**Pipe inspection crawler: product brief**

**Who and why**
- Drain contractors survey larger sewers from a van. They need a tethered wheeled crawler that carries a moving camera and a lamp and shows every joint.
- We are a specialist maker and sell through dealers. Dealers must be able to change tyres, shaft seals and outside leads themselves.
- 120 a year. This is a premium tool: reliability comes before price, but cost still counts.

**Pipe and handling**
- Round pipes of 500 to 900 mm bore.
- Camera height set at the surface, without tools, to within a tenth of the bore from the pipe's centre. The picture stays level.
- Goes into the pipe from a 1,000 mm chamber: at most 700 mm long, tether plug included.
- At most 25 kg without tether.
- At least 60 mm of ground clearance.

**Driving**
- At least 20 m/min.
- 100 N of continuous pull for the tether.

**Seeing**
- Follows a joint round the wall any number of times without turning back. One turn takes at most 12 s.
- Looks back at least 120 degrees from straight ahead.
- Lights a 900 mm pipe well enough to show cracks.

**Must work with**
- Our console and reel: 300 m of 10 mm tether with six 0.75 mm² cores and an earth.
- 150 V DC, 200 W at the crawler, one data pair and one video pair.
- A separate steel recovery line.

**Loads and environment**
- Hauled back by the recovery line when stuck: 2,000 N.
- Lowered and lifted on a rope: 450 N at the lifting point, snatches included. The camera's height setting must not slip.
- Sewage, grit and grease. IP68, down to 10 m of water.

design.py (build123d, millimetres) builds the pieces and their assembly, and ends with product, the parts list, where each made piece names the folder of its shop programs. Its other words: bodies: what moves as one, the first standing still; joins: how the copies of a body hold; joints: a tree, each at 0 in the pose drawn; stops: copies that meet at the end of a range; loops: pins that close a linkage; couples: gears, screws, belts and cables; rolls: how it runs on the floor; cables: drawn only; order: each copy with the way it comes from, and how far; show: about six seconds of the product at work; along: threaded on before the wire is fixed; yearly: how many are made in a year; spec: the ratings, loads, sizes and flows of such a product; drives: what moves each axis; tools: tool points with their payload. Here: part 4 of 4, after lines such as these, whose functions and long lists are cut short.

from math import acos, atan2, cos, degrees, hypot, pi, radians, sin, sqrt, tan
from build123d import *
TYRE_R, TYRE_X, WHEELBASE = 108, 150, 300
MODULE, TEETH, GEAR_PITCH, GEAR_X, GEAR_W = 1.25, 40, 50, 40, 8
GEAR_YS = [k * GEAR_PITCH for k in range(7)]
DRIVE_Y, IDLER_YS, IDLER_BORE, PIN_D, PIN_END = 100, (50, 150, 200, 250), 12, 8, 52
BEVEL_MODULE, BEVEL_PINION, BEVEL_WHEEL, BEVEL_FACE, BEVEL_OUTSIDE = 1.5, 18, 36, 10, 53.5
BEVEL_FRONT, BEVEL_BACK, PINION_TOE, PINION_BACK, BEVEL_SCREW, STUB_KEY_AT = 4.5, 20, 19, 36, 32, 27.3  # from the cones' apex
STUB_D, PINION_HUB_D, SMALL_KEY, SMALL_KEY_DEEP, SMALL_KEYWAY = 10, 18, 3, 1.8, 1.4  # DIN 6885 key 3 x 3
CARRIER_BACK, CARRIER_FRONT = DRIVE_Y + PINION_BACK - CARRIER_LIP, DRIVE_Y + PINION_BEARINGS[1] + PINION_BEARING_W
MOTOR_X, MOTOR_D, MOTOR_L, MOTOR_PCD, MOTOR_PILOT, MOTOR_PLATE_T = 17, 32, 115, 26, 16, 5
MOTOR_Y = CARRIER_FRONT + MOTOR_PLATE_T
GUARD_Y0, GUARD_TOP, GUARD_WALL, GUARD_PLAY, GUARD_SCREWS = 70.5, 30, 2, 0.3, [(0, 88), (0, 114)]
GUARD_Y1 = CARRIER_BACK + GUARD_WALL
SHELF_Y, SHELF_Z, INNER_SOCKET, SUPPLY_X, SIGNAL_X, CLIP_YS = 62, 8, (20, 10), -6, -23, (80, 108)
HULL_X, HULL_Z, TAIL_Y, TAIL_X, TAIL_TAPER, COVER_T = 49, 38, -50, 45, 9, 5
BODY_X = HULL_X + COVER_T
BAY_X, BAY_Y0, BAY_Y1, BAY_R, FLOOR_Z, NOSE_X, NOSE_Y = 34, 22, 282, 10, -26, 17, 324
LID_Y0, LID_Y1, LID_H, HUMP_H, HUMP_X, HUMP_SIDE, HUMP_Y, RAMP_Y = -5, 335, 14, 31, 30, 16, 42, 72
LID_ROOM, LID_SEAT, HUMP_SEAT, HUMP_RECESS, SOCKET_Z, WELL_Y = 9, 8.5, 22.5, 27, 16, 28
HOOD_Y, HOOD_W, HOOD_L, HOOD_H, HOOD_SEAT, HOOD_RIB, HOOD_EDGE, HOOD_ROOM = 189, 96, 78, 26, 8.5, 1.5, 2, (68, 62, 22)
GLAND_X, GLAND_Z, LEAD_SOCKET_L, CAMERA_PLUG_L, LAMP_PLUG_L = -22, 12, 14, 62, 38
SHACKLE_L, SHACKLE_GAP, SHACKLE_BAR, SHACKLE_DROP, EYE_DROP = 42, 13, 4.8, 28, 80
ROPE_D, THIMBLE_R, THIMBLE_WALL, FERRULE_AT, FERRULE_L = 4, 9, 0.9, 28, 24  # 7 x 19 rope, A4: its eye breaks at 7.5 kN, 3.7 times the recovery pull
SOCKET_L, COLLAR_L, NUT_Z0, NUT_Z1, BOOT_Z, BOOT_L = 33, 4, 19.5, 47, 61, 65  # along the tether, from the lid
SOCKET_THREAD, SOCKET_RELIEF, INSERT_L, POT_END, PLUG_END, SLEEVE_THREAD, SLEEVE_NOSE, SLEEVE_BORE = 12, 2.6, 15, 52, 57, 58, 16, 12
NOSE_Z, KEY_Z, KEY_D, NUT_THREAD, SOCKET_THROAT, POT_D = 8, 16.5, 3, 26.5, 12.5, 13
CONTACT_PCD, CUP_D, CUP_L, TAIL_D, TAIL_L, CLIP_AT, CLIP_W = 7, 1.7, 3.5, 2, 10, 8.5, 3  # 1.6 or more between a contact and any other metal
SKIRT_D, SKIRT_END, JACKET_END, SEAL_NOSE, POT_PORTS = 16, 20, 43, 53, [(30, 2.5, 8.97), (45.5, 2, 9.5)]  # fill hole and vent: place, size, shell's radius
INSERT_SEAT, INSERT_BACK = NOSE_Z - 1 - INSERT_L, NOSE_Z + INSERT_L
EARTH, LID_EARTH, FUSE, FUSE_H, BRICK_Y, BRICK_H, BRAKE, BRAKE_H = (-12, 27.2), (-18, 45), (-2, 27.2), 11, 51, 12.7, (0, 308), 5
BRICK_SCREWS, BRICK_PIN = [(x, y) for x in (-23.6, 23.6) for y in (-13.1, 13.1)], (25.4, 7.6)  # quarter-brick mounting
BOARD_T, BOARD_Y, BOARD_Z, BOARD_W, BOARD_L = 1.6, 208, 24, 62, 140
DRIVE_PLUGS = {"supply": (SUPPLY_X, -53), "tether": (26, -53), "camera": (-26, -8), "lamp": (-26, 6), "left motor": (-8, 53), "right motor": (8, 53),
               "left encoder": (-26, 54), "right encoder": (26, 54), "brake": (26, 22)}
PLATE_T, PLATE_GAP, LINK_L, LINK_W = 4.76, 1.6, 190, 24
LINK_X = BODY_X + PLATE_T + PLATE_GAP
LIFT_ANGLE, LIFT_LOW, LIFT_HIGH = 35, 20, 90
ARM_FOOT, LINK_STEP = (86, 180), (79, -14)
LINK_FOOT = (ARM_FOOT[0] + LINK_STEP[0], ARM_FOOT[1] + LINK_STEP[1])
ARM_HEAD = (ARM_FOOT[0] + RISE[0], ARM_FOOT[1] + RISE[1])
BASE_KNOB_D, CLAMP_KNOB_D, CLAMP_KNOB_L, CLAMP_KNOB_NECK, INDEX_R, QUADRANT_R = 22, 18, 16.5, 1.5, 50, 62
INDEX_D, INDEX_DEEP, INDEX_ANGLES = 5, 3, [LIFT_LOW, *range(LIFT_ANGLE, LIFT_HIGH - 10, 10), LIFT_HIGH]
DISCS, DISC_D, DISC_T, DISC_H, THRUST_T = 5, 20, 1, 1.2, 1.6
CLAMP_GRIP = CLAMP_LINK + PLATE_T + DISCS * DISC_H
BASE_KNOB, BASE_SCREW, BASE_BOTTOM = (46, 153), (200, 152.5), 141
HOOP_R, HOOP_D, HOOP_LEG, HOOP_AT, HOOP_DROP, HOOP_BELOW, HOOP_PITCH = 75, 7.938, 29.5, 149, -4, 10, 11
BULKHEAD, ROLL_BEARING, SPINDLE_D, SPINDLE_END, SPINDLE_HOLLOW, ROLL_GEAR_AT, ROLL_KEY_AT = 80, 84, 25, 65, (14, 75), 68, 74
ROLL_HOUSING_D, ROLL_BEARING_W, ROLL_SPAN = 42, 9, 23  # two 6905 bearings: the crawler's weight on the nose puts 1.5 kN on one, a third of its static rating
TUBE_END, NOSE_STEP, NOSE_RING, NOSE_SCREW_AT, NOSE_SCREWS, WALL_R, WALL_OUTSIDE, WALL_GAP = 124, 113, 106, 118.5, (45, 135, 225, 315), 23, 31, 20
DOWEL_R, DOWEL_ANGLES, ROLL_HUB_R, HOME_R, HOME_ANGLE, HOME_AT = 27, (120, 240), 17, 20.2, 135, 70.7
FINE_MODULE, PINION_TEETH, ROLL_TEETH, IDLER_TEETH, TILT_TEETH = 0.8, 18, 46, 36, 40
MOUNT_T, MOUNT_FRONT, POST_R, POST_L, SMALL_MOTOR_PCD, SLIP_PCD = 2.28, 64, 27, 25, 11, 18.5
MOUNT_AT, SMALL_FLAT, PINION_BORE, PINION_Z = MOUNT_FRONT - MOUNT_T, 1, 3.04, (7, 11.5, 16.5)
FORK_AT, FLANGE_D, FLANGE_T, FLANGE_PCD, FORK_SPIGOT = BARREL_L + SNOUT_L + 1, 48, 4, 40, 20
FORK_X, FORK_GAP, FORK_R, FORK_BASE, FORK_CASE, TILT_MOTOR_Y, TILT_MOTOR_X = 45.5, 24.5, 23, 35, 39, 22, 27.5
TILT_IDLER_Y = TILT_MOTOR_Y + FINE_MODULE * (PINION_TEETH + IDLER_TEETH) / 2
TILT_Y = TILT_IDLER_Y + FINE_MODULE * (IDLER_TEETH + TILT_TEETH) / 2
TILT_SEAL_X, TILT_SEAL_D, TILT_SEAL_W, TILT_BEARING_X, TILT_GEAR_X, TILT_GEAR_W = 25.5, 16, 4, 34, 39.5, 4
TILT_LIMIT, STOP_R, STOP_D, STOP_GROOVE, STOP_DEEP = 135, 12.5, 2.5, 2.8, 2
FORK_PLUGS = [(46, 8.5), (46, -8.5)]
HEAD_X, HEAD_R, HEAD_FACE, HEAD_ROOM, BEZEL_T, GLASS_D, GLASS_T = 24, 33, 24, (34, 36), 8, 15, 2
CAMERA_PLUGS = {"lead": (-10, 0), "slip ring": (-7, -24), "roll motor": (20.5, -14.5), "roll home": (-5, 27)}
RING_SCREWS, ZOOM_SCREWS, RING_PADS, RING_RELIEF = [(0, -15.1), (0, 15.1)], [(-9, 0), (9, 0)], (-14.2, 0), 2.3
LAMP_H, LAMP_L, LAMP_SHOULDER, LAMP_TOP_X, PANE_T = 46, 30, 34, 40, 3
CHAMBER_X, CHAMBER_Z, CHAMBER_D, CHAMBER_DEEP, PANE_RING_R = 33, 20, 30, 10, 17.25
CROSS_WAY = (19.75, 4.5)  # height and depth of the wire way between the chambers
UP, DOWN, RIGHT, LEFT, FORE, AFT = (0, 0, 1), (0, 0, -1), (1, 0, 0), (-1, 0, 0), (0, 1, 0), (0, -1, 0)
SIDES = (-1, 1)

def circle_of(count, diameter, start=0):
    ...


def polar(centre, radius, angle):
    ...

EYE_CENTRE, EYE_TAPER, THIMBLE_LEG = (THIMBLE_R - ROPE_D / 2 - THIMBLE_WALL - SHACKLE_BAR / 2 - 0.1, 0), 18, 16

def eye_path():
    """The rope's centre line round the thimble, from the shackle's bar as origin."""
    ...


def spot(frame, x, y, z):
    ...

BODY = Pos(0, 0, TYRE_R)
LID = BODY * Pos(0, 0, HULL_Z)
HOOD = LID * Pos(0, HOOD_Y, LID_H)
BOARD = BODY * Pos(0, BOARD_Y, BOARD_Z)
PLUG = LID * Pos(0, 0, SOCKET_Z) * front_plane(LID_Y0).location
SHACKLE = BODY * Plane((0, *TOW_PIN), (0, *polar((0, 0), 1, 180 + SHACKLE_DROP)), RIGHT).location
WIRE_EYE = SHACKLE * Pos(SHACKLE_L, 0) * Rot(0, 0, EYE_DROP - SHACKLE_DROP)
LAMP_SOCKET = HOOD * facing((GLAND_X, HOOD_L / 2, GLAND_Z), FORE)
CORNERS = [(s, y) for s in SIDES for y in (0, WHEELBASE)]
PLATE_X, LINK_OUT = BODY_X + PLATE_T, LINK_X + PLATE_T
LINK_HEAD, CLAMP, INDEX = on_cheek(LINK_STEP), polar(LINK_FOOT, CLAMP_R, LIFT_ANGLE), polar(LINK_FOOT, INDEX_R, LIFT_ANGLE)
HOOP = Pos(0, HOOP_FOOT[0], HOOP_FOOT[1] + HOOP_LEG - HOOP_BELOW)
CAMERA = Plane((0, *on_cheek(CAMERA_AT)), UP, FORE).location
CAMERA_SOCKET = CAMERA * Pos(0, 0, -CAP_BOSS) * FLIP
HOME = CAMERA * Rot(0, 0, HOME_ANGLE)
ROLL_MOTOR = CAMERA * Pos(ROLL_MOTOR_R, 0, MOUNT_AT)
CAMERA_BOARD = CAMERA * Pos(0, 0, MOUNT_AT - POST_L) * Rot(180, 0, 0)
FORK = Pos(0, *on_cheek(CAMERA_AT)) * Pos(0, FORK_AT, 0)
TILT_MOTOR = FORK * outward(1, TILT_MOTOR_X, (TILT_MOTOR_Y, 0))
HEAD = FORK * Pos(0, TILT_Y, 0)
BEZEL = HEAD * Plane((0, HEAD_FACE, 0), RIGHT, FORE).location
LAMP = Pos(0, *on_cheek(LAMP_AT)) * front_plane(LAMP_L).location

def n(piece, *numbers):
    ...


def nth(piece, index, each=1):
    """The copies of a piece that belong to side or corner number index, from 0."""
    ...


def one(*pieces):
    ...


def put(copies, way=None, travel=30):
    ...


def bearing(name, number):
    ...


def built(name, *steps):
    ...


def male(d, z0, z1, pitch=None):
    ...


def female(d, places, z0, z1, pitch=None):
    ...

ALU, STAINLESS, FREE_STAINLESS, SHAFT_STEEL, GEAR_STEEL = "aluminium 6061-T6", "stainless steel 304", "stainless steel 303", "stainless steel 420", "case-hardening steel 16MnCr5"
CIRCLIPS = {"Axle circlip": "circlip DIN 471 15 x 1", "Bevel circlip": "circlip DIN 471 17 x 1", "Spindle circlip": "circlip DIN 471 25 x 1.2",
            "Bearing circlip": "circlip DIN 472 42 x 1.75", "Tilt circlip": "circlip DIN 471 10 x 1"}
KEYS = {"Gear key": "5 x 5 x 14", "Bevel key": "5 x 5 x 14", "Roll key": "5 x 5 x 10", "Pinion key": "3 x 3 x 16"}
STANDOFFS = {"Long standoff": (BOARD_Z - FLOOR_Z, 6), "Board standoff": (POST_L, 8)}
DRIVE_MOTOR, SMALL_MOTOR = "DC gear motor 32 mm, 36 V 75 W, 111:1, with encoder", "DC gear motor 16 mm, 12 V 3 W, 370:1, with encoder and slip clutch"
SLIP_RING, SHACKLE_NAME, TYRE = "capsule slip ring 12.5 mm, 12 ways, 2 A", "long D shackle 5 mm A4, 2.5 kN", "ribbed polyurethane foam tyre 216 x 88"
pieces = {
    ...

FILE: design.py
    **{name: {"bought": size, "material": "spring steel", "finish": "blackened steel", "flexible": True} for name, size in CIRCLIPS.items()},
    **{name: {"bought": f"hexagon standoff M3 x {length}, male-female", "material": "brass C360", "finish": "brass",
              "threads": [male(3, 0, -stud), *female(3, [(0, 0)], length, length - min(length - 2, 8))]} for name, (length, stud) in STANDOFFS.items()},
    **{name: {"bought": f"parallel key DIN 6885 A {size}", "material": "steel C45", "finish": "steel"} for name, size in KEYS.items()},
    **{f"Roll bearing {ring}": {"bought": "ball bearing 6905 ZZ, 25 x 42 x 9", "material": "bearing steel 100Cr6", "finish": "steel"} for ring in ("inner", "outer")},
    "Wheel key": {"bought": "parallel key DIN 6885 A 5 x 5 x 28, A4", "material": "stainless steel 316", "finish": "stainless steel"},
    "Motor key": {"bought": "flat key 5 x 3 x 17, key steel DIN 6880", "material": "steel C45", "finish": "steel"},
    "Friction washer": {"bought": "thrust washer 8.4 x 20 x 1.6, oil-filled sintered bronze", "material": "sintered bronze", "finish": "bronze"},
    "Disc spring": {"bought": "disc spring DIN 2093, 20 x 8.2 x 1, FREE 1.55, stainless", "material": "stainless spring steel 301", "finish": "stainless steel"},
    "Tie screw": {"bought": "flanged button screw ISO 7380-2 M5 x 20, A2", "material": STAINLESS, "finish": "stainless steel", "threads": [male(5, 0, -20)]},
    "Tie nut": {"bought": "flanged lock nut DIN 6926 M5, A2", "material": STAINLESS, "finish": "stainless steel", "threads": female(5, [(0, 0)], 0, 5.6)},
    "Cable tie": {"bought": "cable tie 2.5 mm", "material": "PA6", "finish": "black plastic", "flexible": True},
    "Wire ferrule": {"bought": "swaged ferrule for 4 mm wire rope, A4", "material": "stainless steel 316", "finish": "stainless steel"},
    "Thimble": {"bought": "thimble for 4 mm wire rope, A4", "material": "stainless steel 316", "finish": "stainless steel"},
    "Rotor sleeve": {"bought": "silicone tube 4 x 8, 6 long", "material": "silicone", "finish": "white plastic"},
    "Potting": {"bought": "epoxy potting resin", "material": "resin", "finish": "black plastic"},  # anchors the tether's aramid braid and blocks water
    "Fuse holder": {"bought": "covered fuse holder with fuse 5 x 20, F 2 A 250 V DC", "finish": "black plastic", "grams": 6},
    "Rear tyre": {"bought": TYRE, "material": "foam", "finish": "#d9861c plastic", "grams": 720},
    "Front tyre": {"bought": TYRE, "material": "foam", "finish": "#9c3020 plastic", "grams": 720},
    "Bevel wheel": {"bought": "stock bevel gear, module 1.5, 36 teeth, hardened, bore 17 with keyway", "material": "steel C45", "finish": "blackened steel"},
    "Bevel pinion": {"bought": "stock bevel gear, module 1.5, 18 teeth, hardened, bore 10 with keyway", "material": "steel C45", "finish": "blackened steel",
                     "threads": [{"male": False, "d": 4, "pitch": 0.7, "from": [0, -PINION_HUB_D / 2, BEVEL_SCREW], "to": [0, -STUB_D / 2, BEVEL_SCREW]}]},
    "Drive motor": {"bought": DRIVE_MOTOR, "finish": "steel", "grams": 500, "threads": female(3, circle_of(4, MOTOR_PCD, 45), 0, -6)},
    "Drive motor shaft": {"bought": DRIVE_MOTOR, "finish": "steel", "material": "steel C45"},
    "Camera motor": {"bought": SMALL_MOTOR, "finish": "steel", "grams": 48, "threads": female(2, circle_of(2, SMALL_MOTOR_PCD, 90), 0, -4.5)},
    "Camera motor shaft": {"bought": SMALL_MOTOR, "finish": "steel", "material": "steel C45"},
    "Slip ring": {"bought": SLIP_RING, "finish": "black plastic", "grams": 8},
    "Slip ring rotor": {"bought": SLIP_RING, "finish": "black plastic", "grams": 2},
    "Zoom module": {"bought": "zoom camera module 10x, 12 V 2 W", "finish": "black plastic", "grams": 45, "threads": female(2, ZOOM_SCREWS, 0, -5)},
    "Window": {"bought": "sapphire window 15 x 2", "material": "glass", "finish": "clear"},
    "Light window": {"bought": "toughened glass window 10 x 2", "material": "glass", "finish": "clear"},
    "Reflector": {"bought": "metallised reflector cup 8 x 6", "material": "PC", "finish": "chrome"},
    "Home sensor": {"bought": "Hall sensor 4 x 14, side sensing, 3.3 V", "finish": "black plastic", "grams": 1},
    "Camera valve": {"bought": "miniature gas fill valve M5 with bonded seal and dome cap", "material": "stainless steel 316", "finish": "blackened steel", "threads": [male(5, 0, -5)]},
    "Brake resistor": {"bought": "power resistor TO-247, 18 ohm 100 W, isolated back", "finish": "black plastic", "grams": 6},
    "Inner socket": {"bought": "eight-way panel socket, 4.2 mm pitch, keyed, 250 V 8 A", "material": "PA6", "finish": "white plastic"},
    "Inner plug": {"bought": "eight-way latching plug, 4.2 mm pitch, keyed, 250 V 8 A", "material": "PA6", "finish": "white plastic"},
    "Fork plug": {"bought": "seven-way inline plug and socket, 1.25 mm pitch, keyed, 1 A", "material": "PA6", "finish": "white plastic"},
    **{name: {"bought": f"{ways}-way bulkhead socket M{d}, keyed, IP68, 4 A", "finish": "blackened steel", "grams": grams, "threads": [male(d, 0, -8, 1.5), male(d, 4, LEAD_SOCKET_L, fine)]}
       for name, ways, d, fine, grams in (("Camera socket", "six", 16, 0.75, 18), ("Lamp socket", "two", 12, 1, 12))},
    **{name: {"bought": f"{ways}-way moulded plug M{d}, keyed, IP68, 4 A", "finish": "black plastic", "grams": grams, "threads": female(d, [(0, 0)], 6, LEAD_SOCKET_L, fine)}
       for name, ways, d, fine, grams in (("Camera plug", "six", 16, 0.75, 26), ("Lamp lead plug", "two", 12, 1, 14))},
    **{name: {"bought": f"earthing clip for a {bore} mm shell, tinned", "material": "phosphor bronze", "finish": "steel", "flexible": True}
       for name, bore in (("Socket earth clip", SOCKET_THROAT), ("Plug earth clip", POT_D))},
    "Converter": {"bought": "DC/DC converter, quarter brick, 66 to 160 V in, 36 V 300 W out", "finish": "black plastic", "grams": 95},
    "Earth terminal": {"bought": "toothed ring terminal M3, tinned", "material": "brass C260", "finish": "steel"},
    "Warning label": {"bought": "adhesive warning label 50 x 24 x 0.5: hands out of the lift while it moves", "finish": "#e0b020 plastic", "grams": 1},
    "Fill valve": {"bought": "gas fill valve M8 x 1 with bonded seal and dome cap", "material": STAINLESS, "finish": "stainless steel", "threads": [male(8, 0, -8, 1)]},
    "Pin insert": {"bought": "seven-way connector plug insert 14 mm, 250 V 5 A", "finish": "black plastic", "grams": 5},
    "Socket insert": {"bought": "seven-way connector socket insert 14 mm, 250 V 5 A", "finish": "black plastic", "grams": 5},
    "Shackle": {"bought": SHACKLE_NAME, "material": "stainless steel 316", "finish": "stainless steel", "threads": female(5, [(0, 0)], -SHACKLE_GAP / 2, -SHACKLE_GAP / 2 - 5)},
    "Shackle pin": {"bought": "shackle pin M5 A4", "material": "stainless steel 316", "finish": "stainless steel", "threads": [male(5, -SHACKLE_GAP / 2, -SHACKLE_GAP / 2 - 5)]},
}
for name, threads in {
    "Socket": [male(20, -SOCKET_RELIEF, -SOCKET_THREAD, 1.5), male(24, NUT_Z0 + 2.5, SOCKET_L, 1.5)], "Coupling nut": female(24, [(0, 0)], NUT_THREAD, SOCKET_L, 1.5),
    "Lid": [{"male": False, "d": 20, "pitch": 1.5, "from": [0, LID_Y0, SOCKET_Z], "to": [0, LID_Y0 + 15, SOCKET_Z]},
            *[{"male": False, "d": 6, "pitch": 1, "from": [s * BODY_X, BASE_KNOB[0], BASE_KNOB[1] - TYRE_R - HULL_Z],
               "to": [s * (BODY_X - 12.5), BASE_KNOB[0], BASE_KNOB[1] - TYRE_R - HULL_Z]} for s in SIDES]],
    "Plug shell": [male(18, NUT_Z1 + 2.5, PLUG_END, 1)], "Plug sleeve": female(18, [(0, 0)], NUT_Z1 + 0.5, SLEEVE_THREAD, 1),
    "Pivot screw": [male(5, -1.3, -12)], "Pivot post": female(5, [(0, 0)], 0, 12.8), "Base knob": [male(6, -2, -15)], "Clamp knob": [male(8, 0, -PLATE_T - PLATE_GAP, 1)],
    "Link": female(8, [(INDEX_R, 0)], 0, PLATE_T, 1), "Clamp bolt": [male(6, CLAMP_GRIP + 1, CLAMP_GRIP + 10)],
    "Cross rod": female(5, [(0, 0)], BODY_X, BODY_X - 10) + female(5, [(0, 0)], -BODY_X, 10 - BODY_X),
}.items():
    pieces[name]["threads"] = threads

HANDS = ("left", "right")
WHEELS = [f"{hand} {end} wheel" for hand in HANDS for end in ("rear", "front")]
TYRES = ["Rear tyre-1", "Front tyre-1", "Rear tyre-2", "Front tyre-2"]
bodies, joints, couples, joins = {"body": ["Hull-1"]}, [], [], []


def hinge(name, on, copies, at, axis=RIGHT, **more):
    bodies[name] = copies
    joints.append({"name": name, "type": "hinge", "on": on, "moves": name, "at": list(at), "axis": list(axis), **more})


def mesh(follows, drive, ratio, *between):
    couples.append({"follows": follows, "drive": drive, "ratio": ratio, "between": list(between)})


# Each side: gearmotor, pinion shaft, bevel pair 2:1, then seven equal spur gears from the rear axle to the front axle.
# At the pinion's peak of 6.7 N m: 620 N across its shaft, 1.3 kN on the nearer bearing (static rating 2.2 kN), 86 MPa on the keys and 810 MPa on the flanks.
for k, (s, y) in enumerate(CORNERS):
    single = [f"{piece}-{k + 1}" for piece in ("Axle", "Axle gear", "Gear key", "Axle circlip", "Wheel key", "Spacer", "Axle washer", "Axle screw")]
    rings = nth("Axle bearing inner", k) + nth("Wheel bearing inner", k)
    fours = [copy for piece in ("Rim sleeve", "Rim screw", "Tie screw", "Tie nut") for copy in nth(piece, k, 4)]
    hinge(WHEELS[k], "body", [*single, TYRES[k], *rings, *nth("Rim half", k, 2), *fours], (s * TYRE_X, y, TYRE_R))
    joins += [[sleeve, half, "press"] for sleeve in nth("Rim sleeve", k, 4) for half in nth("Rim half", k, 2)]
    joins += [[inner, f"Axle-{k + 1}", "press"] for inner in rings] + [[f"Axle circlip-{k + 1}", f"Axle-{k + 1}", "snap"]]
    joins += [[seal, f"Axle boss-{k + 1}", "press"] for seal in nth("Axle seal", k, 2)]  # back to back, grease between: one keeps the gas in, the other the water out
for k, (s, hand) in enumerate(zip(SIDES, HANDS)):
    train = [(WHEELS[2 * k], f"Axle gear-{2 * k + 1}")]
    for y in GEAR_YS[1:-1]:
        if y == DRIVE_Y:
            name, gear = f"{hand} drive gear", f"Drive gear-{k + 1}"
            bushes = nth("Drive bush", k, 2)
            riders = [f"{piece}-{k + 1}" for piece in ("Bevel key", "Bevel wheel", "Bevel circlip")]
        else:
            number = 4 * k + IDLER_YS.index(y) + 1
            name, gear, bushes, riders = f"idler {number}", f"Idler-{number}", [f"Idler bush-{number}"], []
            joins.append([f"Idler pin-{number}", "Hull-1", "press"])
        hinge(name, "body", [gear, *bushes, *riders], (s * (GEAR_X + GEAR_W / 2), y, TYRE_R))
        joins += [[bush, gear, "press"] for bush in bushes]
        train.append((name, gear))
    train.append((WHEELS[2 * k + 1], f"Axle gear-{2 * k + 2}"))
    for (drive, driver), (follows, follower) in zip(train, train[1:]):
        mesh(follows, drive, -1, follower, driver)
    shafting = [f"{piece}-{k + 1}" for piece in ("Pinion shaft", "Drive motor shaft", "Motor key", "Pinion key", "Bevel pinion", "Pinion set screw")]
    hinge(f"{hand} motor", "body", [*shafting, *nth("Pinion bearing inner", k, 2)], (s * MOTOR_X, CARRIER_FRONT, TYRE_R), FORE)
    mesh(f"{hand} motor", f"{hand} drive gear", -s * BEVEL_WHEEL / BEVEL_PINION, f"Bevel pinion-{k + 1}", f"Bevel wheel-{k + 1}")
    joins += [[f"Bevel circlip-{k + 1}", f"Drive gear-{k + 1}", "snap"], [f"Plate dowel-{k + 1}", "Motor carrier-1", "press"]]
    joins += [[ring, f"Pinion shaft-{k + 1}", "press"] for ring in nth("Pinion bearing inner", k, 2)]

# Each knob pins its link to the base plate. While the knobs are backed out, the disc springs' drag carries the lift: 4 faces x 1040 N x 30 mm give 12.5 N m
# at a greasy friction of 0.10, against 7.0 N m of weight at the lowest setting; 0.1 mm of bedding takes 5%. Each clamp nut goes 1.75 turns past first touch.
LIFT_RANGE, UNPINNED = [LIFT_LOW - LIFT_ANGLE, LIFT_HIGH - LIFT_ANGLE], {f"{hand} clamp": (INDEX_DEEP + 0.5) * 360 for hand in HANDS}
hinge("lift", "body", [*n("Link", 1), *n("Pivot bush", 5, 7), *one("Clamp bolt", "Clamp nut", "Thrust washer"), *n("Friction washer", 1, 3), *nth("Disc spring", 0, DISCS)], (-LINK_X, *LINK_FOOT),
      range=LIFT_RANGE, after=UNPINNED, holds_by=["Clamp knob-1", "Base plate-1"])
hinge("cradle", "lift", [
    *n("Cheek", 1, 2), *nth("Cheek screw", 0, 6), "Cross rod-2", "Cable tie-2", *n("Pivot screw", 3, 4, 5, 6), *nth("Pivot nut", 0, 4), *n("Strap screw", 1, 2),
    *one("Saddle", "Strap", "Barrel", "Camera cap", "Cap O-ring", "Bearing circlip", "Motor mount", "Camera board", "Camera motor", "Slip ring"), *n("Roll seal", 1, 2),
    *one("Roll housing", "Housing O-ring", "Home sensor", "Camera valve", "Camera socket", "Camera plug"), *nth("Housing screw", 0, 4),
    *nth("Cap screw", 0, 6), *n("Roll bearing outer", 1, 2), *n("Mount dowel", 1, 2), *n("Board standoff", 1, 2, 3), *nth("Board screw", 1, 3),
    *n("Camera motor screw", 1, 2), *n("Slip ring screw", 1, 2), *one("Lamp housing", "Lamp plug", "Lamp pane", "Lamp bezel", "Lamp gland"), *n("Pane O-ring", 1, 2),
    *n("LED board", 1, 2), *nth("LED screw", 0, 4), *nth("Pane screw", 0, 8), *nth("Lamp screw", 0, 4)], (-LINK_X, *LINK_HEAD))
hinge("arms", "body", [*n("Arm", 1, 2), *n("Pivot bush", 1, 2, 3, 4), "Hoop-1", "Cable tie-3", *n("Hoop block", 1, 2), *nth("Hoop screw", 0, 4)], (0, *ARM_FOOT))
hinge("right link", "body", [*n("Link", 2), *n("Pivot bush", 6, 8), "Clamp bolt-2", "Clamp nut-2", "Thrust washer-2", *n("Friction washer", 2, 4), *nth("Disc spring", 1, DISCS)], (LINK_X, *LINK_FOOT))
for k, (s, hand, link) in enumerate(zip(SIDES, HANDS, ("lift", "right link")), 1):
    hinge(f"{hand} clamp", link, [f"Clamp knob-{k}"], (s * LINK_OUT, *INDEX), (s, 0, 0), type="screw", pitch=1, range=[0, 6 * 360], comes_out=True)
hinge("camera roll", "cradle", [
    *one("Spindle", "Spindle O-ring", "Roll gear", "Roll key", "Spindle circlip", "Slip ring rotor", "Rotor sleeve", "Fork", "Tilt idler pin"), *nth("Flange screw", 0, 4),
    *n("Roll bearing inner", 1, 2), *n("Fork gasket", 1, 2), *n("Fork cover", 1, 2), *nth("Fork screw", 0, 16), *nth("Tilt seal", 0, 4), *n("Tilt bearing outer", 1, 2),
    *n("Seal holder", 1, 2), *n("Holder O-ring", 1, 2), *nth("Holder screw", 0, 4), "Bearing spacer-1",
    "Camera motor-2", *n("Camera motor screw", 3, 4), *one("Home magnet", "Tilt stop pin"), *n("Fork plug", 1, 2)], spot(CAMERA, 0, 0, ROLL_BEARING + ROLL_SPAN), FORE)
hinge("camera tilt", "camera roll", [
    *one("Head shell", "Head O-ring", "Head bezel", "Window", "Ring board", "Zoom module", "Tilt gear", "Trunnion", "Drive trunnion"), *n("Tilt bearing inner", 1, 2), *n("Tilt circlip", 1, 2),
    *nth("Bezel screw", 0, 4), *nth("Ring screw", 0, 4), *nth("Reflector", 0, 4), *nth("Light window", 0, 4)], spot(HEAD, 0, 0, 0), range=[-TILT_LIMIT, TILT_LIMIT])
hinge("roll motor", "cradle", one("Camera motor shaft", "Pinion"), spot(ROLL_MOTOR, 0, 0, 0), FORE)
hinge("tilt idler", "camera roll", one("Tilt idler"), spot(FORK, TILT_GEAR_X, TILT_IDLER_Y, 0))
hinge("tilt motor", "camera roll", ["Camera motor shaft-2", "Pinion-2"], spot(TILT_MOTOR, 0, 0, 0))
hinge("shackle", "body", one("Shackle", "Shackle pin", "Thimble", "Wire ferrule"), spot(SHACKLE, 0, 0, 0), slack=True, holds_by="load")
mesh("roll motor", "camera roll", -ROLL_TEETH / PINION_TEETH, "Pinion-1", "Roll gear-1")
mesh("tilt idler", "camera tilt", -TILT_TEETH / IDLER_TEETH, "Tilt idler-1", "Tilt gear-1")
mesh("tilt motor", "tilt idler", -IDLER_TEETH / PINION_TEETH, "Pinion-2", "Tilt idler-1")
joins += [[bush, bar, "press"] for bush, bar in zip(nth("Pivot bush", 0, 8), 2 * n("Arm", 1, 2) + 2 * n("Link", 1, 2))]
for k in (1, 2):  # the pinions are driven by their flats and kept on by retaining compound
    joins += [[f"Pinion-{k}", f"Camera motor shaft-{k}", "glue"], [f"Roll bearing inner-{k}", "Spindle-1", "press"],
              [f"Carrier dowel-{k}", "Hull-1", "press"], [f"Mount dowel-{k}", "Roll housing-1", "press"], [f"Fork plug-{k}", "Fork-1", "glue"]]
# Like the axles, each of the camera's three shafts has a labyrinth and then two seals back to back.
joins += [[seal, seat, "press"] for seat, seals in (("Roll housing-1", n("Roll seal", 1, 2)), ("Seal holder-1", n("Tilt seal", 1, 2)), ("Seal holder-2", n("Tilt seal", 3, 4))) for seal in seals]
joins += [[window, "Head bezel-1", "glue"] for window in nth("Light window", 0, 4)]
joins += [[tie, rod, "tie"] for tie, rod in zip(nth("Cable tie", 0, 3), [*n("Cross rod", 1, 2), "Hoop-1"])]
joins += [[*one(a, b), how] for a, b, how in (
    ("Thimble", "Shackle", "linked"), ("Potting", "Plug shell", "glue"), ("Pin insert", "Socket", "glue"), ("Socket insert", "Plug shell", "glue"), ("Boot", "Plug sleeve", "glue"),
    ("Saddle", "Barrel", "clamp"), ("Strap", "Barrel", "clamp"), ("Bearing circlip", "Roll housing", "snap"),
    ("Socket key pin", "Socket", "press"), ("Socket earth clip", "Socket", "press"), ("Plug earth clip", "Plug shell", "press"),
    ("Inner socket", "Gear guard", "snap"), ("Inner plug", "Inner socket", "snap"), ("Home magnet", "Roll gear", "glue"), ("Home sensor", "Motor mount", "glue"),
    ("Spindle circlip", "Spindle", "snap"), ("Rotor sleeve", "Slip ring rotor", "press"), ("Rotor sleeve", "Spindle", "press"),
    ("Tilt idler pin", "Fork", "press"), ("Drive trunnion", "Head shell", "press"), ("Warning label", "Lid", "glue"),
    ("Trunnion", "Head shell", "press"), ("Tilt bearing inner", "Trunnion", "press"), ("Window", "Head bezel", "glue"), ("Lamp plug", "Lamp housing", "glue"))]
joins += [["Tilt bearing inner-2", "Drive trunnion-1", "press"], ["Tilt stop pin-1", "Seal holder-2", "press"]]


def seal_holder(k):
    """The seals' tapered fitting sleeve comes out through the empty bearing seat; the bearing is then pressed home, with the other trunnion's end backed."""
    out, inward, name = (SIDES[k], 0, 0), (-SIDES[k], 0, 0), f"{HANDS[k]} seal holder"
    return [built(name, put(nth("Seal holder", k)), put(nth("Holder O-ring", k), inward, 8), *[put([seal], out, 16) for seal in nth("Tilt seal", k, 2)],
                  *[put(one("Tilt stop pin"), out, 8)] * k),
            put([f"@{name}"], out), put(nth("Holder screw", k, 2), out, 20), put(bearing("Tilt", k + 1), out, 16)]


order = [
    put(one("Hull")), put(n("Carrier dowel", 1, 2), UP, 75),
    built("drive unit", put(one("Motor carrier")), put(n("Plate dowel", 1, 2), FORE, 12),
          *[built(f"pinion shaft {k}", put([f"Pinion shaft-{k}"]), put(bearing("Pinion", 2 * k - 1), AFT), put(bearing("Pinion", 2 * k), FORE, 12),
                  put([f"Pinion key-{k}"], RIGHT, 12)) for k in (1, 2)],
          {"put": n("Bevel pinion", 1, 2), "path": [[0, -2, 0], [0, 0, 40]]},  # each pinion is held in its notch while its shaft is pushed home through it
          *[put([f"@pinion shaft {k}"], FORE, 45) for k in (1, 2)], put(n("Pinion set screw", 1, 2), UP, 22),
          *[built(f"motor {k}", put([f"Drive motor-{k}", f"Drive motor shaft-{k}"]), put([f"Motor key-{k}"], RIGHT, 15)) for k in (1, 2)],
          built("motors", put(one("Motor plate")), *[put([f"@motor {k}"], FORE) for k in (1, 2)], put(nth("Motor screw", 0, 8), AFT)),
          put(["@motors"], FORE), put(nth("Plate screw", 0, 3), FORE, 130)),
    put(["@drive unit"], UP, 70), put(nth("Carrier screw", 0, 4), UP, 75), put(one("Cross pin"), RIGHT, 110), put(one("Pin set screw"), UP, 45),
    put(one("Converter"), UP, 70), put(nth("Converter screw", 0, 4), UP, 75), put(one("Earth terminal", "Fuse holder", "Brake resistor"), UP, 70),
    put(one("Earth screw", "Fuse screw", "Resistor screw"), UP, 75),
]
for k, (s, hand) in enumerate(zip(SIDES, HANDS)):
    out, inward, number = (s, 0, 0), (-s, 0, 0), k + 1
    order += [put(nth("Idler pin", k, 4), out, 20),
              built(f"{hand} drive gear", put([f"Drive gear-{number}"]), put([f"Drive bush-{2 * k + 1}"], inward, 12), put([f"Drive bush-{2 * k + 2}"], out, 12),
                    put([f"Bevel key-{number}"], FORE, 6), put([f"Bevel wheel-{number}"], inward, 40), put([f"Bevel circlip-{number}"], inward, 25)),
              put([f"@{hand} drive gear"], out, 55)]
    for j in range(4 * k + 1, 4 * k + 5):
        order += [built(f"idler {j}", put([f"Idler-{j}"]), put([f"Idler bush-{j}"], inward, 12)), put([f"@idler {j}"], out, 16)]
    for j in (2 * k + 1, 2 * k + 2):
        inner, outer = bearing("Axle", j), bearing("Wheel", j)
        order += [built(f"axle {j}", put([f"Axle-{j}"]), put(outer, out, 70), put([f"Gear key-{j}"], FORE, 6), put([f"Axle gear-{j}"], inward, 32),
                        put(inner, inward, 14), put([f"Axle circlip-{j}"], inward, 5)), put([f"@axle {j}"], out, 26)]
    order += [put([f"Cover O-ring-{number}"], out, 105), put([f"Side cover-{number}"], out, 105), put(nth("Cover screw", k, 8), out, 15)]
    for j in (2 * k + 1, 2 * k + 2):
        order += [built(f"boss {j}", put([f"Axle boss-{j}"]), put([f"Axle seal-{2 * j}"], inward, 62), put([f"Axle seal-{2 * j - 1}"], inward, 55), put([f"Boss O-ring-{j}"], inward, 6)),
                  put([f"@boss {j}"], out, 100), put(nth("Boss screw", j - 1, 4), out, 32)]
# The socket is screwed into the lid on the bench, with its leads loose; they are then clipped into the inner plug, which is mated as the lid is lowered.
# Gland and lamp socket are tightened in the hood on the bench; the loops in their leads reach the board with the hood lifted.
# The slip ring's leads are fed through the spindle into the empty fork, and meet those of the head and the tilt motor at two plugs under the left cover.
order += [
    built("guard", put(one("Gear guard")), put(one("Inner socket"), UP, 35)), put(["@guard"], UP, 70), put(n("Guard screw", 1, 2), UP, 40),
    put(one("Long standoff"), UP, 75), put(one("Drive board"), UP), put(nth("Board screw", 0, 3), UP), put(one("Fill valve"), UP, 15),
    put(one("Tow bracket"), AFT), put(n("Tow screw", 1, 2) + n("Lug screw", 1, 2), AFT), put(one("Lid O-ring"), UP, 10),

    built("lid", put(one("Lid")),
          built("socket", put(one("Socket")), put(one("Socket O-ring"), FORE, 25), put(one("Pin insert"), AFT, 55), put(one("Socket key pin"), DOWN, 10),
                put(one("Socket earth clip"), FORE, 8)),
          put(["@socket"], AFT, 25), put(["Earth terminal-2"], DOWN, 12), put(["Earth screw-2"], DOWN, 20), put(one("Warning label"), UP, 10)),
    put(one("Inner plug"), UP, 35), put(["@lid"], UP), put(nth("Lid screw", 0, 8), UP), put(n("Long lid screw", 1, 2), UP, 40),
    built("hood", put(one("Hood")), put(one("Hood O-ring"), DOWN, 5), put(one("Lead gland"), AFT, 12), put(one("Lamp socket"), FORE, 12)),
    put(["@hood"], UP), put(n("Long lid screw", 3, 4, 5, 6), UP, 50),
    built("camera", put(one("Barrel")),
          built("cartridge",
                put(one("Roll housing")), put(n("Mount dowel", 1, 2), AFT, 10), *[put([seal], FORE, 20) for seal in n("Roll seal", 1, 2)], put(one("Housing O-ring"), AFT, 50),
                put(bearing("Roll", 2), AFT, 60),
                built("fork", put(one("Fork")), built("spindle", put(one("Spindle")), put(one("Spindle O-ring"), FORE, 6)), put(["@spindle"], AFT, 18),
                      put(nth("Flange screw", 0, 4), AFT, 85), put(one("Tilt idler pin"), RIGHT, 15)),
                put(["@fork"], FORE, 75), put(one("Bearing spacer"), AFT, 50), put(bearing("Roll", 1), AFT, 35), put(one("Bearing circlip"), AFT), put(one("Roll key"), UP, 35),
                built("roll gear", put(one("Roll gear")), put(one("Home magnet"), HOME.x_axis.direction, 6)), put(["@roll gear"], AFT), put(one("Spindle circlip"), AFT, 10),
                built("roll drive", put(one("Motor mount")), put(one("Camera motor", "Camera motor shaft"), AFT, 20), put(n("Camera motor screw", 1, 2), FORE, 18),
                      put(one("Pinion"), FORE, 12), put(one("Slip ring", "Slip ring rotor"), AFT, 15), put(n("Slip ring screw", 1, 2), AFT, 25),
                      put(one("Rotor sleeve"), FORE, 10), put(one("Home sensor"), AFT, 15)),
                put(["@roll drive"], AFT, 20), put(n("Board standoff", 1, 2, 3), AFT), put(one("Camera board"), AFT, 35), put(nth("Board screw", 1, 3), AFT, 40),
                put(["Camera motor-2", "Camera motor shaft-2"], LEFT, 95), put(n("Camera motor screw", 3, 4), RIGHT, 25), put(["Pinion-2"], RIGHT, 15),
                put(one("Head shell"), FORE, 60), put(one("Trunnion"), LEFT), put(one("Drive trunnion"), RIGHT), *seal_holder(0), *seal_holder(1),
                put(one("Tilt gear"), RIGHT, 10), put(["Tilt circlip-1"], LEFT, 10), put(["Tilt circlip-2"], RIGHT, 10), put(one("Tilt idler"), RIGHT, 10),
                built("optics", put(one("Head bezel")),
                      built("imager", put(one("Ring board")), put(one("Zoom module"), AFT, 12), put(n("Ring screw", 3, 4), FORE, 16)), put(["@imager"], AFT, 10),
                      put(n("Ring screw", 1, 2), AFT, 50), put(nth("Reflector", 0, 4), FORE, 10), put(one("Window") + nth("Light window", 0, 4), FORE, 5)),
                put(one("Head O-ring"), FORE, 14), put(["@optics"], FORE, 60), put(nth("Bezel screw", 0, 4), FORE, 16), put(n("Fork plug", 1, 2), LEFT, 10),
                *[put(copies, (s, 0, 0), 12) for k, s in enumerate(SIDES) for copies in (nth("Fork gasket", k), nth("Fork cover", k), nth("Fork screw", k, 8))]),
          put(["@cartridge"], FORE, 120), *[put([f"Housing screw-{k}"], (CAMERA * Rot(0, 0, angle)).x_axis.direction, 15) for k, angle in enumerate(NOSE_SCREWS, 1)],
          built("cap", put(one("Camera cap")), put(one("Cap O-ring"), FORE, 8), put(one("Camera socket"), AFT, 12)), put(["@cap"], AFT, 12),
          put(nth("Cap screw", 0, 6) + one("Camera valve"), AFT, 16)),
    built("lamp", put(one("Lamp housing")), put(one("Lamp gland"), AFT, 12), put(n("LED board", 1, 2), FORE, 14), put(nth("LED screw", 0, 4), FORE, 18),
          put(one("Lamp plug"), LEFT, 8), put(n("Pane O-ring", 1, 2), FORE, 5), *[put(one(piece), FORE, 8) for piece in ("Lamp pane", "Lamp bezel")], put(nth("Pane screw", 0, 8), FORE, 15)),
    built("cradle", put(one("Saddle")), put(["@camera"], DOWN, 60), put(one("Strap"), DOWN, 45), put(n("Strap screw", 1, 2), UP),
          put(["Cheek-1"], LEFT), put(n("Cheek screw", 2, 3), LEFT), put(["Cross rod-2"], AFT), put(["Cheek screw-1"], LEFT), put(["@lamp"], UP, 40), put(n("Lamp screw", 1, 2), LEFT),
          put(["Cheek-2"], RIGHT), put(n("Cheek screw", 4, 5, 6) + n("Lamp screw", 3, 4), RIGHT)),
]
for k, (s, hand) in enumerate(zip(SIDES, HANDS), 1):
    out, inward = (s, 0, 0), (-s, 0, 0)
    order += [built(f"{hand} base", put([f"Base plate-{k}"]),
                    built(f"{hand} bolt", put([f"Clamp bolt-{k}"]), put([f"Friction washer-{k + 2}"], out)),
                    put([f"@{hand} bolt"], inward), put([f"Friction washer-{k}"], out),
                    built(f"{hand} link", put([f"Link-{k}"]), put(n("Pivot bush", k + 4, k + 6), inward, 8)), put([f"@{hand} link"], out),
                    *[put([disc], out, 20) for disc in nth("Disc spring", k - 1, DISCS)],
                    put([f"Thrust washer-{k}"], out, 12), put([f"Clamp nut-{k}"], out, 12), put([f"Pivot post-{k}", f"Clamp knob-{k}"], out), put([f"Post screw-{k}"], inward)),
              put([f"@{hand} base"], out), put([f"Base knob-{k}", f"Base screw-{k}"], out),
              built(f"{hand} arm", put([f"Arm-{k}"]), put(n("Pivot bush", k, k + 2), inward, 8))]
order.append(put(["Cross rod-1"], UP, 50))
for k, (s, hand) in enumerate(zip(SIDES, HANDS), 1):
    order += [put([f"@{hand} arm"], (s, 0, 0)), put([f"Pivot screw-{k}"], (s, 0, 0))]
order += [put(["@cradle"], UP, 120), put(n("Pivot nut", 3, 4), FORE, 25)]
for k, s in enumerate(SIDES, 1):
    order += [put(n("Pivot screw", k + 2, k + 4), (s, 0, 0)), put([f"Pivot nut-{k}"], (-s, 0, 0), 8)]
order += [built("hoop", put(one("Hoop")), put(n("Hoop block", 1, 2), DOWN, 42)), put(["@hoop"], UP, 120), put(n("Hoop screw", 1, 2), LEFT), put(n("Hoop screw", 3, 4), RIGHT)]
for k, (s, y) in enumerate(CORNERS):
    out = (s, 0, 0)
    order += [put(nth("Wheel key", k), FORE, 6), put(nth("Spacer", k), out, 55), put(nth("Axle washer", k), out, 40), put(nth("Axle screw", k), out, 50),
              built(WHEELS[k], put([f"Rim half-{2 * k + 1}"]), put([TYRES[k]], out, 75), put([f"Rim half-{2 * k + 2}"], out, 50), put(nth("Rim sleeve", k, 4), out, 55),
                    put(nth("Tie screw", k, 4), out, 65), put(nth("Tie nut", k, 4), (-s, 0, 0), 45)),
              put([f"@{WHEELS[k]}"], out, 60), put(nth("Rim screw", k, 4), out, 65)]
# The plug's pieces are threaded on the tether, and its cores soldered in front of the shell; the insert is drawn back into its seat and potted before the nut covers the ports.
order += [
    put(one("Camera plug"), AFT, 12), put(one("Lamp lead plug"), FORE, 12), {"put": nth("Cable tie", 0, 3), "in_place": "tied"},
    built("shackle", put(one("Shackle")), {"put": one("Thimble"), "along": "Shackle-1"}), put(["@shackle"], AFT, 20), put(one("Shackle pin"), RIGHT), put(one("Wire ferrule"), AFT, 20),
    built("plug", put(one("Plug shell")), put(one("Plug O-ring"), FORE, 22), put(one("Plug earth clip"), FORE), put(one("Socket insert"), FORE),
          {"put": one("Potting"), "in_place": "poured"}, put(one("Coupling nut"), AFT, 40), put(one("Cable seal"), AFT, 12), put(one("Plug sleeve"), AFT, 32),
          put(one("Boot"), AFT, 20)), put(["@plug"], AFT, 28),
]


def cable(d, finish, *points):
    """Each point is (body, place) or (body, place, direction)."""
    through = []
    for k, (body, place, *way) in enumerate(points):
        way = Vector(way[0]) if way else Vector(points[min(k + 1, len(points) - 1)][1]) - Vector(points[max(k - 1, 0)][1])
        through.append([body, list(place), [round(v, 3) for v in way.normalized()]])
    return {"d": d, "finish": finish, "through": through}


def on(body, frame, *places):
    return [(body, spot(frame, *place[:3]), *place[3:]) for place in places]


def plug_on(board, plugs, name, way, body="body"):
    return body, spot(board, *plugs[name], BOARD_T + 2), way


def side_plug(name, way):
    """The contacts of a side-entry plug on the drive board."""
    x, y = DRIVE_PLUGS[name]
    return "body", spot(BOARD, x, y + 8 * way[1], BOARD_T + 4.7), way


def tether_loom(shift):
    """From the lid's well to the inner plug, with a loop that lets the lid lift 90 mm; shift sets the cables side by side."""
    return on("body", BODY, (shift, WELL_Y, 39, DOWN), (shift, WELL_Y, 22, DOWN), (14, 45, 1 + shift, (3, 4, 0)), (28 - shift, SHELF_Y, 24, UP), (14, SHELF_Y, 38 - shift, LEFT),
              (shift, SHELF_Y, SHELF_Z + 16, DOWN))


def rope_eye():
    """Through the ferrule, round the thimble and back: places with their directions."""
    ferrule, r, legs = (FERRULE_AT + FERRULE_L, FERRULE_AT), ROPE_D / 2, eye_path()
    bend = [(polar(EYE_CENTRE, THIMBLE_R, angle), angle - 90) for angle in (270 + EYE_TAPER, 235, 180, 125, 90 - EYE_TAPER)]
    run = [*[((x, -r), 180) for x in ferrule], (legs[0], 180 + EYE_TAPER), *bend, (legs[-1], -EYE_TAPER), *[((x, r), 0) for x in ferrule[::-1]]]
    return [("shackle", spot(WIRE_EYE, *place, 0), (WIRE_EYE * Rot(0, 0, heading)).x_axis.direction) for place, heading in run]


def over_guard(x, d):
    return on("body", BODY, *[(x, y, GUARD_TOP + GUARD_PLAY + d / 2, FORE) for y in (GUARD_Y0 + 5, GUARD_Y1 - 5)])


def from_rotor(z, plug):
    """From the slip ring's rotor, past the tilt motor, to a plug in the fork's left arm."""
    return on("camera roll", FORK, (0, MOUNT_AT + 11 - FORK_AT, z, FORE), (0, 6, z, FORE), (-6.5, 12.5, z, LEFT), (3.5 - FORK_CASE, 12.5, z, LEFT),
              (-3 - FORK_CASE, 19, z, FORE), (FORK_PLUG_X, plug[0] - 5, plug[1], FORE))


GREEN, EARTH_CORE, WORLD = "#2f9440 plastic", "green yellow plastic", Pos()
FORK_PLUG_X, BRICK_TOP, FUSE_TOP, SHELF_UNDER, MOTOR_END = -FORK_CASE - 2, FLOOR_Z + BRICK_H, FLOOR_Z + FUSE_H, SHELF_Z - 9, MOTOR_Y + MOTOR_L
# Rails: 150 V DC from the console, which gives 2.5 A and trips at 5 A, at 10 mA of earth leakage or by its latching stop button; down the tether's 0.75 mm2 cores,
# through the inner plug and a fast 2 A fuse to the converter (1.5 A at full load). 36 V 6 A from the converter, which limits at 8.3 A, to drive board J1.
# 12 V 2.2 A (limit 4.5 A) and 3.3 V 0.4 A from two regulators, each fused from 36 V, so that a fault in a lead leaves the controller and the drives running.
# Left and right drive motors, 36 V 2.4 A, limited to 3.2 A: bridges U1 and U2, each fused at 3.5 A, plugs J2 and J3. Their encoders, 3.3 V: controller U5, plugs J4 and J5.
# Brake resistor, 2.2 A from 40 V: chopper Q2, plug J9. Hauled back, the tyres skid before the two motors give 1.4 A.
# 5 V 0.2 A, isolated, from module U13: the tether's side of RS-485 transceiver U9 (50 mA into both terminations) and video line driver U14 (30 mA).
# RS-485 and baseband video (0.2 Hz to 6 MHz): tether to J6, isolated and surge-protected; then J7 and the green lead, with 12 V fused at 2 A, to camera board J1.
# Pressure and tilt sensors sit on the drive board.
# Lamp, 12 V 0.55 A, fused at 1 A: switch Q1, plug J8, the black lead to the left LED board and a link to the right one.
# Roll motor and encoder, 12 V 0.4 A: camera board bridge U2 B, plug J3; its home sensor, plug J4. The tilt finds its zero against its stop.
# Tilt motor and encoder (U2 A), zoom module (fused at 0.5 A) and ring light (0.6 A, dimmed by U5): plug J2 and the slip ring. Pressure and damp sensors sit on the camera board.
# Earth: the tether's middle contact, a clip in each connector shell, a screw of its own in the lid and another in the hull. There are no holding brakes and no fan.
cables = [
    # Tether, its seven cores in the plug, and the recovery line
    cable(10, GREEN, *on("body", PLUG, (0, 0, JACKET_END, AFT), (0, 0, BOOT_Z + BOOT_L, AFT)), *on("body", WORLD, (2, -162, 143), (2, -185, 95), (0, -225, 25), (0, -300, 5, AFT))),
    *[cable(d, finish, *on("body", PLUG, (x, y, INSERT_BACK + start, AFT), (x, y, JACKET_END, AFT)))
      for d, finish, start, places in ((CUP_D, "black plastic", CUP_L, circle_of(6, CONTACT_PCD)), (TAIL_D, EARTH_CORE, TAIL_L, [(0, 0)])) for x, y in places],
    cable(ROPE_D, "stainless steel", *rope_eye(), *on("body", WORLD, (0, -117, 40), (-1, -150, 9), (-3, -200, ROPE_D / 2, AFT), (-8, -300, ROPE_D / 2, AFT))),
    # Camera lead
    cable(3.5, "grey plastic", plug_on(BOARD, DRIVE_PLUGS, "camera", UP),
          *on("body", HOOD, (-26, 11, -12, UP), (-12, -10, 3, (1, -1.3, 0.2)), (9, -22, 5, RIGHT), (26, -5, 7, FORE), (9, 12, 10, LEFT), (GLAND_X, 8 - HOOD_L / 2, GLAND_Z, AFT))),
    cable(9, GREEN, *on("body", HOOD, (GLAND_X, 8 - HOOD_L / 2, GLAND_Z, AFT), (GLAND_X, -25 - HOOD_L / 2, GLAND_Z, AFT)),
          *on("body", WORLD, (-42, 88, 189), (-66, 52, 190), (-52, 19, 187), (-11, 24, 192), (16, 46, 208), (29, 68, 225), (17, 110, 258)),
          *on("cradle", CAMERA_SOCKET, (0, 0, CAMERA_PLUG_L, FORE))),
    cable(3, "grey plastic", *on("cradle", CAMERA, (0, 0, 0, FORE), (0, 8, 12), (-12, 18, 13), (-25, 9, 15), (-26, -11, 12), (-14, -16, 15), (-7, -5, 21)),
          plug_on(CAMERA_BOARD, CAMERA_PLUGS, "lead", FORE, "cradle")),
    # Lamp lead
    cable(3, "red plastic", plug_on(BOARD, DRIVE_PLUGS, "lamp", UP),
          *on("body", HOOD, (-26, 25, -12, UP), (-12, 24, 2, RIGHT), (10, 22, 12, (1, 0, 0.4)), (24, 8, 17, AFT), (6, -8, 18, LEFT), (GLAND_X, HOOD_L / 2 - 8, GLAND_Z, FORE))),
    cable(4.5, "black rubber", *on("body", LAMP_SOCKET, (0, 0, LAMP_PLUG_L, FORE)),
          *on("body", WORLD, (-17, 283, 167), (0, 310, 163), (-21, 327, 163), (-41, 300, 164), (-28, 281, 176), (-1, 275, 178), (34, 269, 177), (31, 255, 201), (-17, 250, 223)),
          *on("cradle", WORLD, (-46, 247, 245), (-47, 250, 275), (-46, 249, 305), (-37, 255, 336)),
          *on("cradle", LAMP, (-CHAMBER_X, CHAMBER_Z, LAMP_L + 22, FORE), (-CHAMBER_X, CHAMBER_Z, CHAMBER_DEEP - BOARD_T, FORE))),
    cable(2, "red plastic", *on("cradle", LAMP, (-CHAMBER_X, CHAMBER_Z + 4, CHAMBER_DEEP - BOARD_T, FORE), (-26, 22, CROSS_WAY[1]), (-19, *CROSS_WAY, RIGHT),
                                (19, *CROSS_WAY, RIGHT), (26, 22, CROSS_WAY[1]), (CHAMBER_X, CHAMBER_Z + 4, CHAMBER_DEEP - BOARD_T, AFT))),
    # Tether socket to inner plug, in a sleeve; each solder cup has a shrunk sleeve of its own
    cable(4, "black plastic", *on("body", PLUG, (1.8, -3.2, INSERT_SEAT - CUP_L, FORE), (1.8, -3.2, -21, FORE)), *tether_loom(1.5)),
    cable(2, EARTH_CORE, *on("body", PLUG, (0, 0, INSERT_SEAT - TAIL_L, FORE), (0, 0, -21, FORE)), *tether_loom(-1.6)),
    cable(2, EARTH_CORE, *on("body", PLUG, (0, 3, INSERT_SEAT - CLIP_AT - 0.4, FORE), (0, 3, -24, FORE)),
          *on("body", LID, (-1, WELL_Y + 3.5, 6, DOWN), (-9, 39, -4, (-1, 1, 0)), (LID_EARTH[0] + 3.4, LID_EARTH[1], LID_ROOM - 0.8, UP))),
    # Inner socket to fuse, converter, hull and drive board
    cable(2, "red plastic", *on("body", BODY, (2, SHELF_Y - 2, SHELF_UNDER, DOWN), (2, 53, -8, AFT), (4, FUSE[1] + 7, -8, AFT), (FUSE[0] + 6, FUSE[1], FUSE_TOP, DOWN))),
    cable(2, "red plastic", *on("body", BODY, (FUSE[0] + 24, FUSE[1], FUSE_TOP, UP), (30, 43, -2, FORE), (BRICK_PIN[0], BRICK_Y + BRICK_PIN[1], BRICK_TOP, DOWN))),
    cable(2, "black plastic", *on("body", BODY, (6, SHELF_Y - 2, SHELF_UNDER, DOWN), (10.7, 56, -7.2, (7, -6, 0)), (20.7, 47.4, -7.2, (7, -6, 0)),
                                  (BRICK_PIN[0], BRICK_Y - BRICK_PIN[1], BRICK_TOP, DOWN))),
    cable(2, EARTH_CORE, *on("body", BODY, (-2, SHELF_Y - 2, SHELF_UNDER, DOWN), (-5, 53, -8, (-2, -5, 0)), (-12, 35, -8, (-2, -5, 0)), (EARTH[0] - 3.4, EARTH[1], -16, DOWN),
                             (EARTH[0] - 3.4, EARTH[1], FLOOR_Z + 0.8, DOWN))),
    cable(2.5, "grey plastic", *on("body", BODY, (-7, SHELF_Y, SHELF_UNDER, DOWN), (-15, SHELF_Y, -9, LEFT), (SIGNAL_X, SHELF_Y, SHELF_UNDER, UP), (SIGNAL_X, SHELF_Y, 16, UP)),
          *over_guard(SIGNAL_X, 2.5), *on("body", BODY, (-8, 148, 42, (3, 1, 0.5)), (17, 155, 43, RIGHT), (26, 155, 34, DOWN)), plug_on(BOARD, DRIVE_PLUGS, "tether", DOWN)),
    cable(4, "red plastic", *on("body", BODY, (-BRICK_PIN[0], BRICK_Y, BRICK_TOP, UP), (-22, BRICK_Y + 1, 12, (0.3, 0.2, 1))), *over_guard(SUPPLY_X, 4), side_plug("supply", AFT)[:2] + (FORE,)),
    # Drives
    *[cable(3, "red plastic", side_plug(f"{hand} motor", FORE), *on("body", BODY, (s * 8, MOTOR_END, 30, FORE), (s * 8, MOTOR_END + 15, 15, DOWN), (s * 8, MOTOR_END, 0, AFT)))
      for s, hand in zip(SIDES, HANDS)],
    *[cable(2.5, "grey plastic", *on("body", BODY, (s * 13, MOTOR_END, 7, FORE), (s * 13, MOTOR_END + 11, 18, UP), (s * 13, MOTOR_END + 11, 33, UP),
                                     (s * 19, MOTOR_END - 3, 44, (s, -2, 0)), (s * 26, MOTOR_END - 17, 34, DOWN)), plug_on(BOARD, DRIVE_PLUGS, f"{hand} encoder", DOWN))
      for s, hand in zip(SIDES, HANDS)],
    cable(2.5, "red plastic", *on("body", BODY, (BRAKE[0], BRAKE[1] - 15.5, FLOOR_Z + 2.5, AFT), (0, MOTOR_END + 3, -13, UP), (0, MOTOR_END + 3, 32, UP),
                                  (5, MOTOR_END - 8, 44.5, (2, -5, 0)), (22, 238, 44.5, (2, -5, 0)), (26, 230, 35.5, DOWN)), plug_on(BOARD, DRIVE_PLUGS, "brake", DOWN)),
    # Camera
    *[cable(d, finish, *on("cradle", ROLL_MOTOR, (x, 0, -48, AFT), (x - 1, 7, -54.3), (x - 1, 14, -48, FORE)), plug_on(CAMERA_BOARD, CAMERA_PLUGS, "roll motor", FORE, "cradle"))
      for d, finish, x in ((1.5, "red plastic", -5.5), (2, "grey plastic", -2.5))],
    cable(2.5, "grey plastic", *on("cradle", CAMERA, (0, 0, MOUNT_AT - 19, AFT), (0, 0, 33, AFT), (-3.5, 12, 21)), plug_on(CAMERA_BOARD, CAMERA_PLUGS, "slip ring", FORE, "cradle")),
    cable(1.5, "black plastic", *on("cradle", HOME, (HOME_R, 0, MOUNT_AT - 3, AFT)), *on("cradle", CAMERA, (-8, 7, 44), (-2, 0, 35, AFT), (-3.5, -13, 20, LEFT)),
          plug_on(CAMERA_BOARD, CAMERA_PLUGS, "roll home", FORE, "cradle")),
    cable(2, "grey plastic", *from_rotor(1.1, FORK_PLUGS[0])),
    cable(1.8, "red plastic", *from_rotor(-1, FORK_PLUGS[1])),
    *[cable(1.3, finish, *on("camera roll", FORK, (x, FORK_PLUGS[1][0] + 5, FORK_PLUGS[1][1], FORE), (x, FORK_PLUGS[1][0] + 9.3, FORK_PLUGS[1][1] / 2, UP), (x, FORK_PLUGS[1][0] + 5, 0, AFT),
                             (x, 31, 0, AFT), (4.5 - FORK_CASE, y, 0, RIGHT), (TILT_MOTOR_X - 48, y, 0, RIGHT)))
      for finish, x, y in (("red plastic", FORK_PLUG_X + 0.7, TILT_MOTOR_Y + 3), ("grey plastic", FORK_PLUG_X - 0.7, TILT_MOTOR_Y + 1))],
    *[cable(d, finish, *on("camera roll", FORK, (FORK_PLUG_X, FORK_PLUGS[0][0] + 5, FORK_PLUGS[0][1] + z, FORE), (0.7 - FORK_X, TILT_Y - 6.5, z, FORE)),
            *on("camera tilt", HEAD, (7 - FORK_X, 0, z, RIGHT), (-20.5, 0, z, RIGHT), *end))
      for d, finish, z, end in ((1.2, "red plastic", 0.9, [(-14.8, 6, 0.9, FORE), (RING_PADS[0], HEAD_FACE - BOARD_T, 0, FORE)]),
                                (1.5, "grey plastic", -0.6, [(-15.5, -5, -0.6, AFT), (-15.8, -12, -0.6, AFT), (-13, -18, -0.6, (1, -1, 0))]))],
]

product = {
    "name": "Pipe inspection crawler", "yearly": 120, "pieces": pieces, "bodies": bodies, "joins": joins, "joints": joints, "couples": couples,
    "loops": [{"between": ["arms", "cradle"], "at": [0, *ARM_HEAD], "axis": list(RIGHT)}, {"between": ["right link", "cradle"], "at": [LINK_X, *LINK_HEAD], "axis": list(RIGHT)}],
    "stops": [*[{"joint": "lift", "at": end, "between": one("Clamp bolt", "Base plate")} for end in LIFT_RANGE],
              *[{"joint": "camera tilt", "at": s * TILT_LIMIT, "between": one("Tilt gear", "Tilt stop pin")} for s in SIDES]],
    "drives": [
        # 8000 rpm and 75 mN m, through 111:1 at 65% and 2:1 at 90%: 36 rpm and 9.7 N m; the driver limits the peak.
        *[{"joint": f"{hand} rear wheel", "by": [f"Drive motor-{k}", f"Drive motor shaft-{k}"], "rated": 8, "peak": 12, "speed": 216} for k, hand in enumerate(HANDS, 1)],
        # 15 rpm and 0.3 N m at the gearmotor, through 46:18 and 40:18.
        {"joint": "camera roll", "by": one("Camera motor", "Camera motor shaft"), "rated": 0.65, "peak": 1, "speed": 35},
        {"joint": "camera tilt", "by": ["Camera motor-2", "Camera motor shaft-2"], "rated": 0.5, "peak": 0.8, "speed": 40},
    ],
    "tools": [{"on": "Window-1", "at": spot(BEZEL, 0, 0, BEZEL_T), "payload_kg": 0}],
    "rolls": {"along": list(FORE), "wheels": [[wheel, tyre] for wheel, tyre in zip(WHEELS, TYRES)]},
    "cables": cables, "order": order,
    "show": [{"move": UNPINNED, "seconds": 0.4}, {"move": {"lift": 40}, "seconds": 1},
             {"move": {"left clamp": 0, "right clamp": 0}, "seconds": 0.4}, {"light": True, "seconds": 0.2}, {"move": {"roll": 400}, "seconds": 1.5},
             {"move": {"camera tilt": 90}, "seconds": 0.8}, {"move": {"camera roll": 360}, "seconds": 1.6, "steady": True},
             {"move": {"camera tilt": -60}, "seconds": 0.8}, {"move": {"camera tilt": 0, "roll": 0}, "seconds": 1.2}],
    "spec": {"grams": 20000, "volts": 150, "watts": 200, "ip": 68,
             "loads": [{"on": "Tow bracket-1", "newtons": 2000, "way": list(AFT), "at": spot(SHACKLE, 0, 0, 0)},  # hauled back when stuck
                       {"on": "Hoop-1", "newtons": 450, "way": list(UP), "at": spot(HOOP, 0, 0, HOOP_R)}]},  # lowered on a rope, at 2 g
}
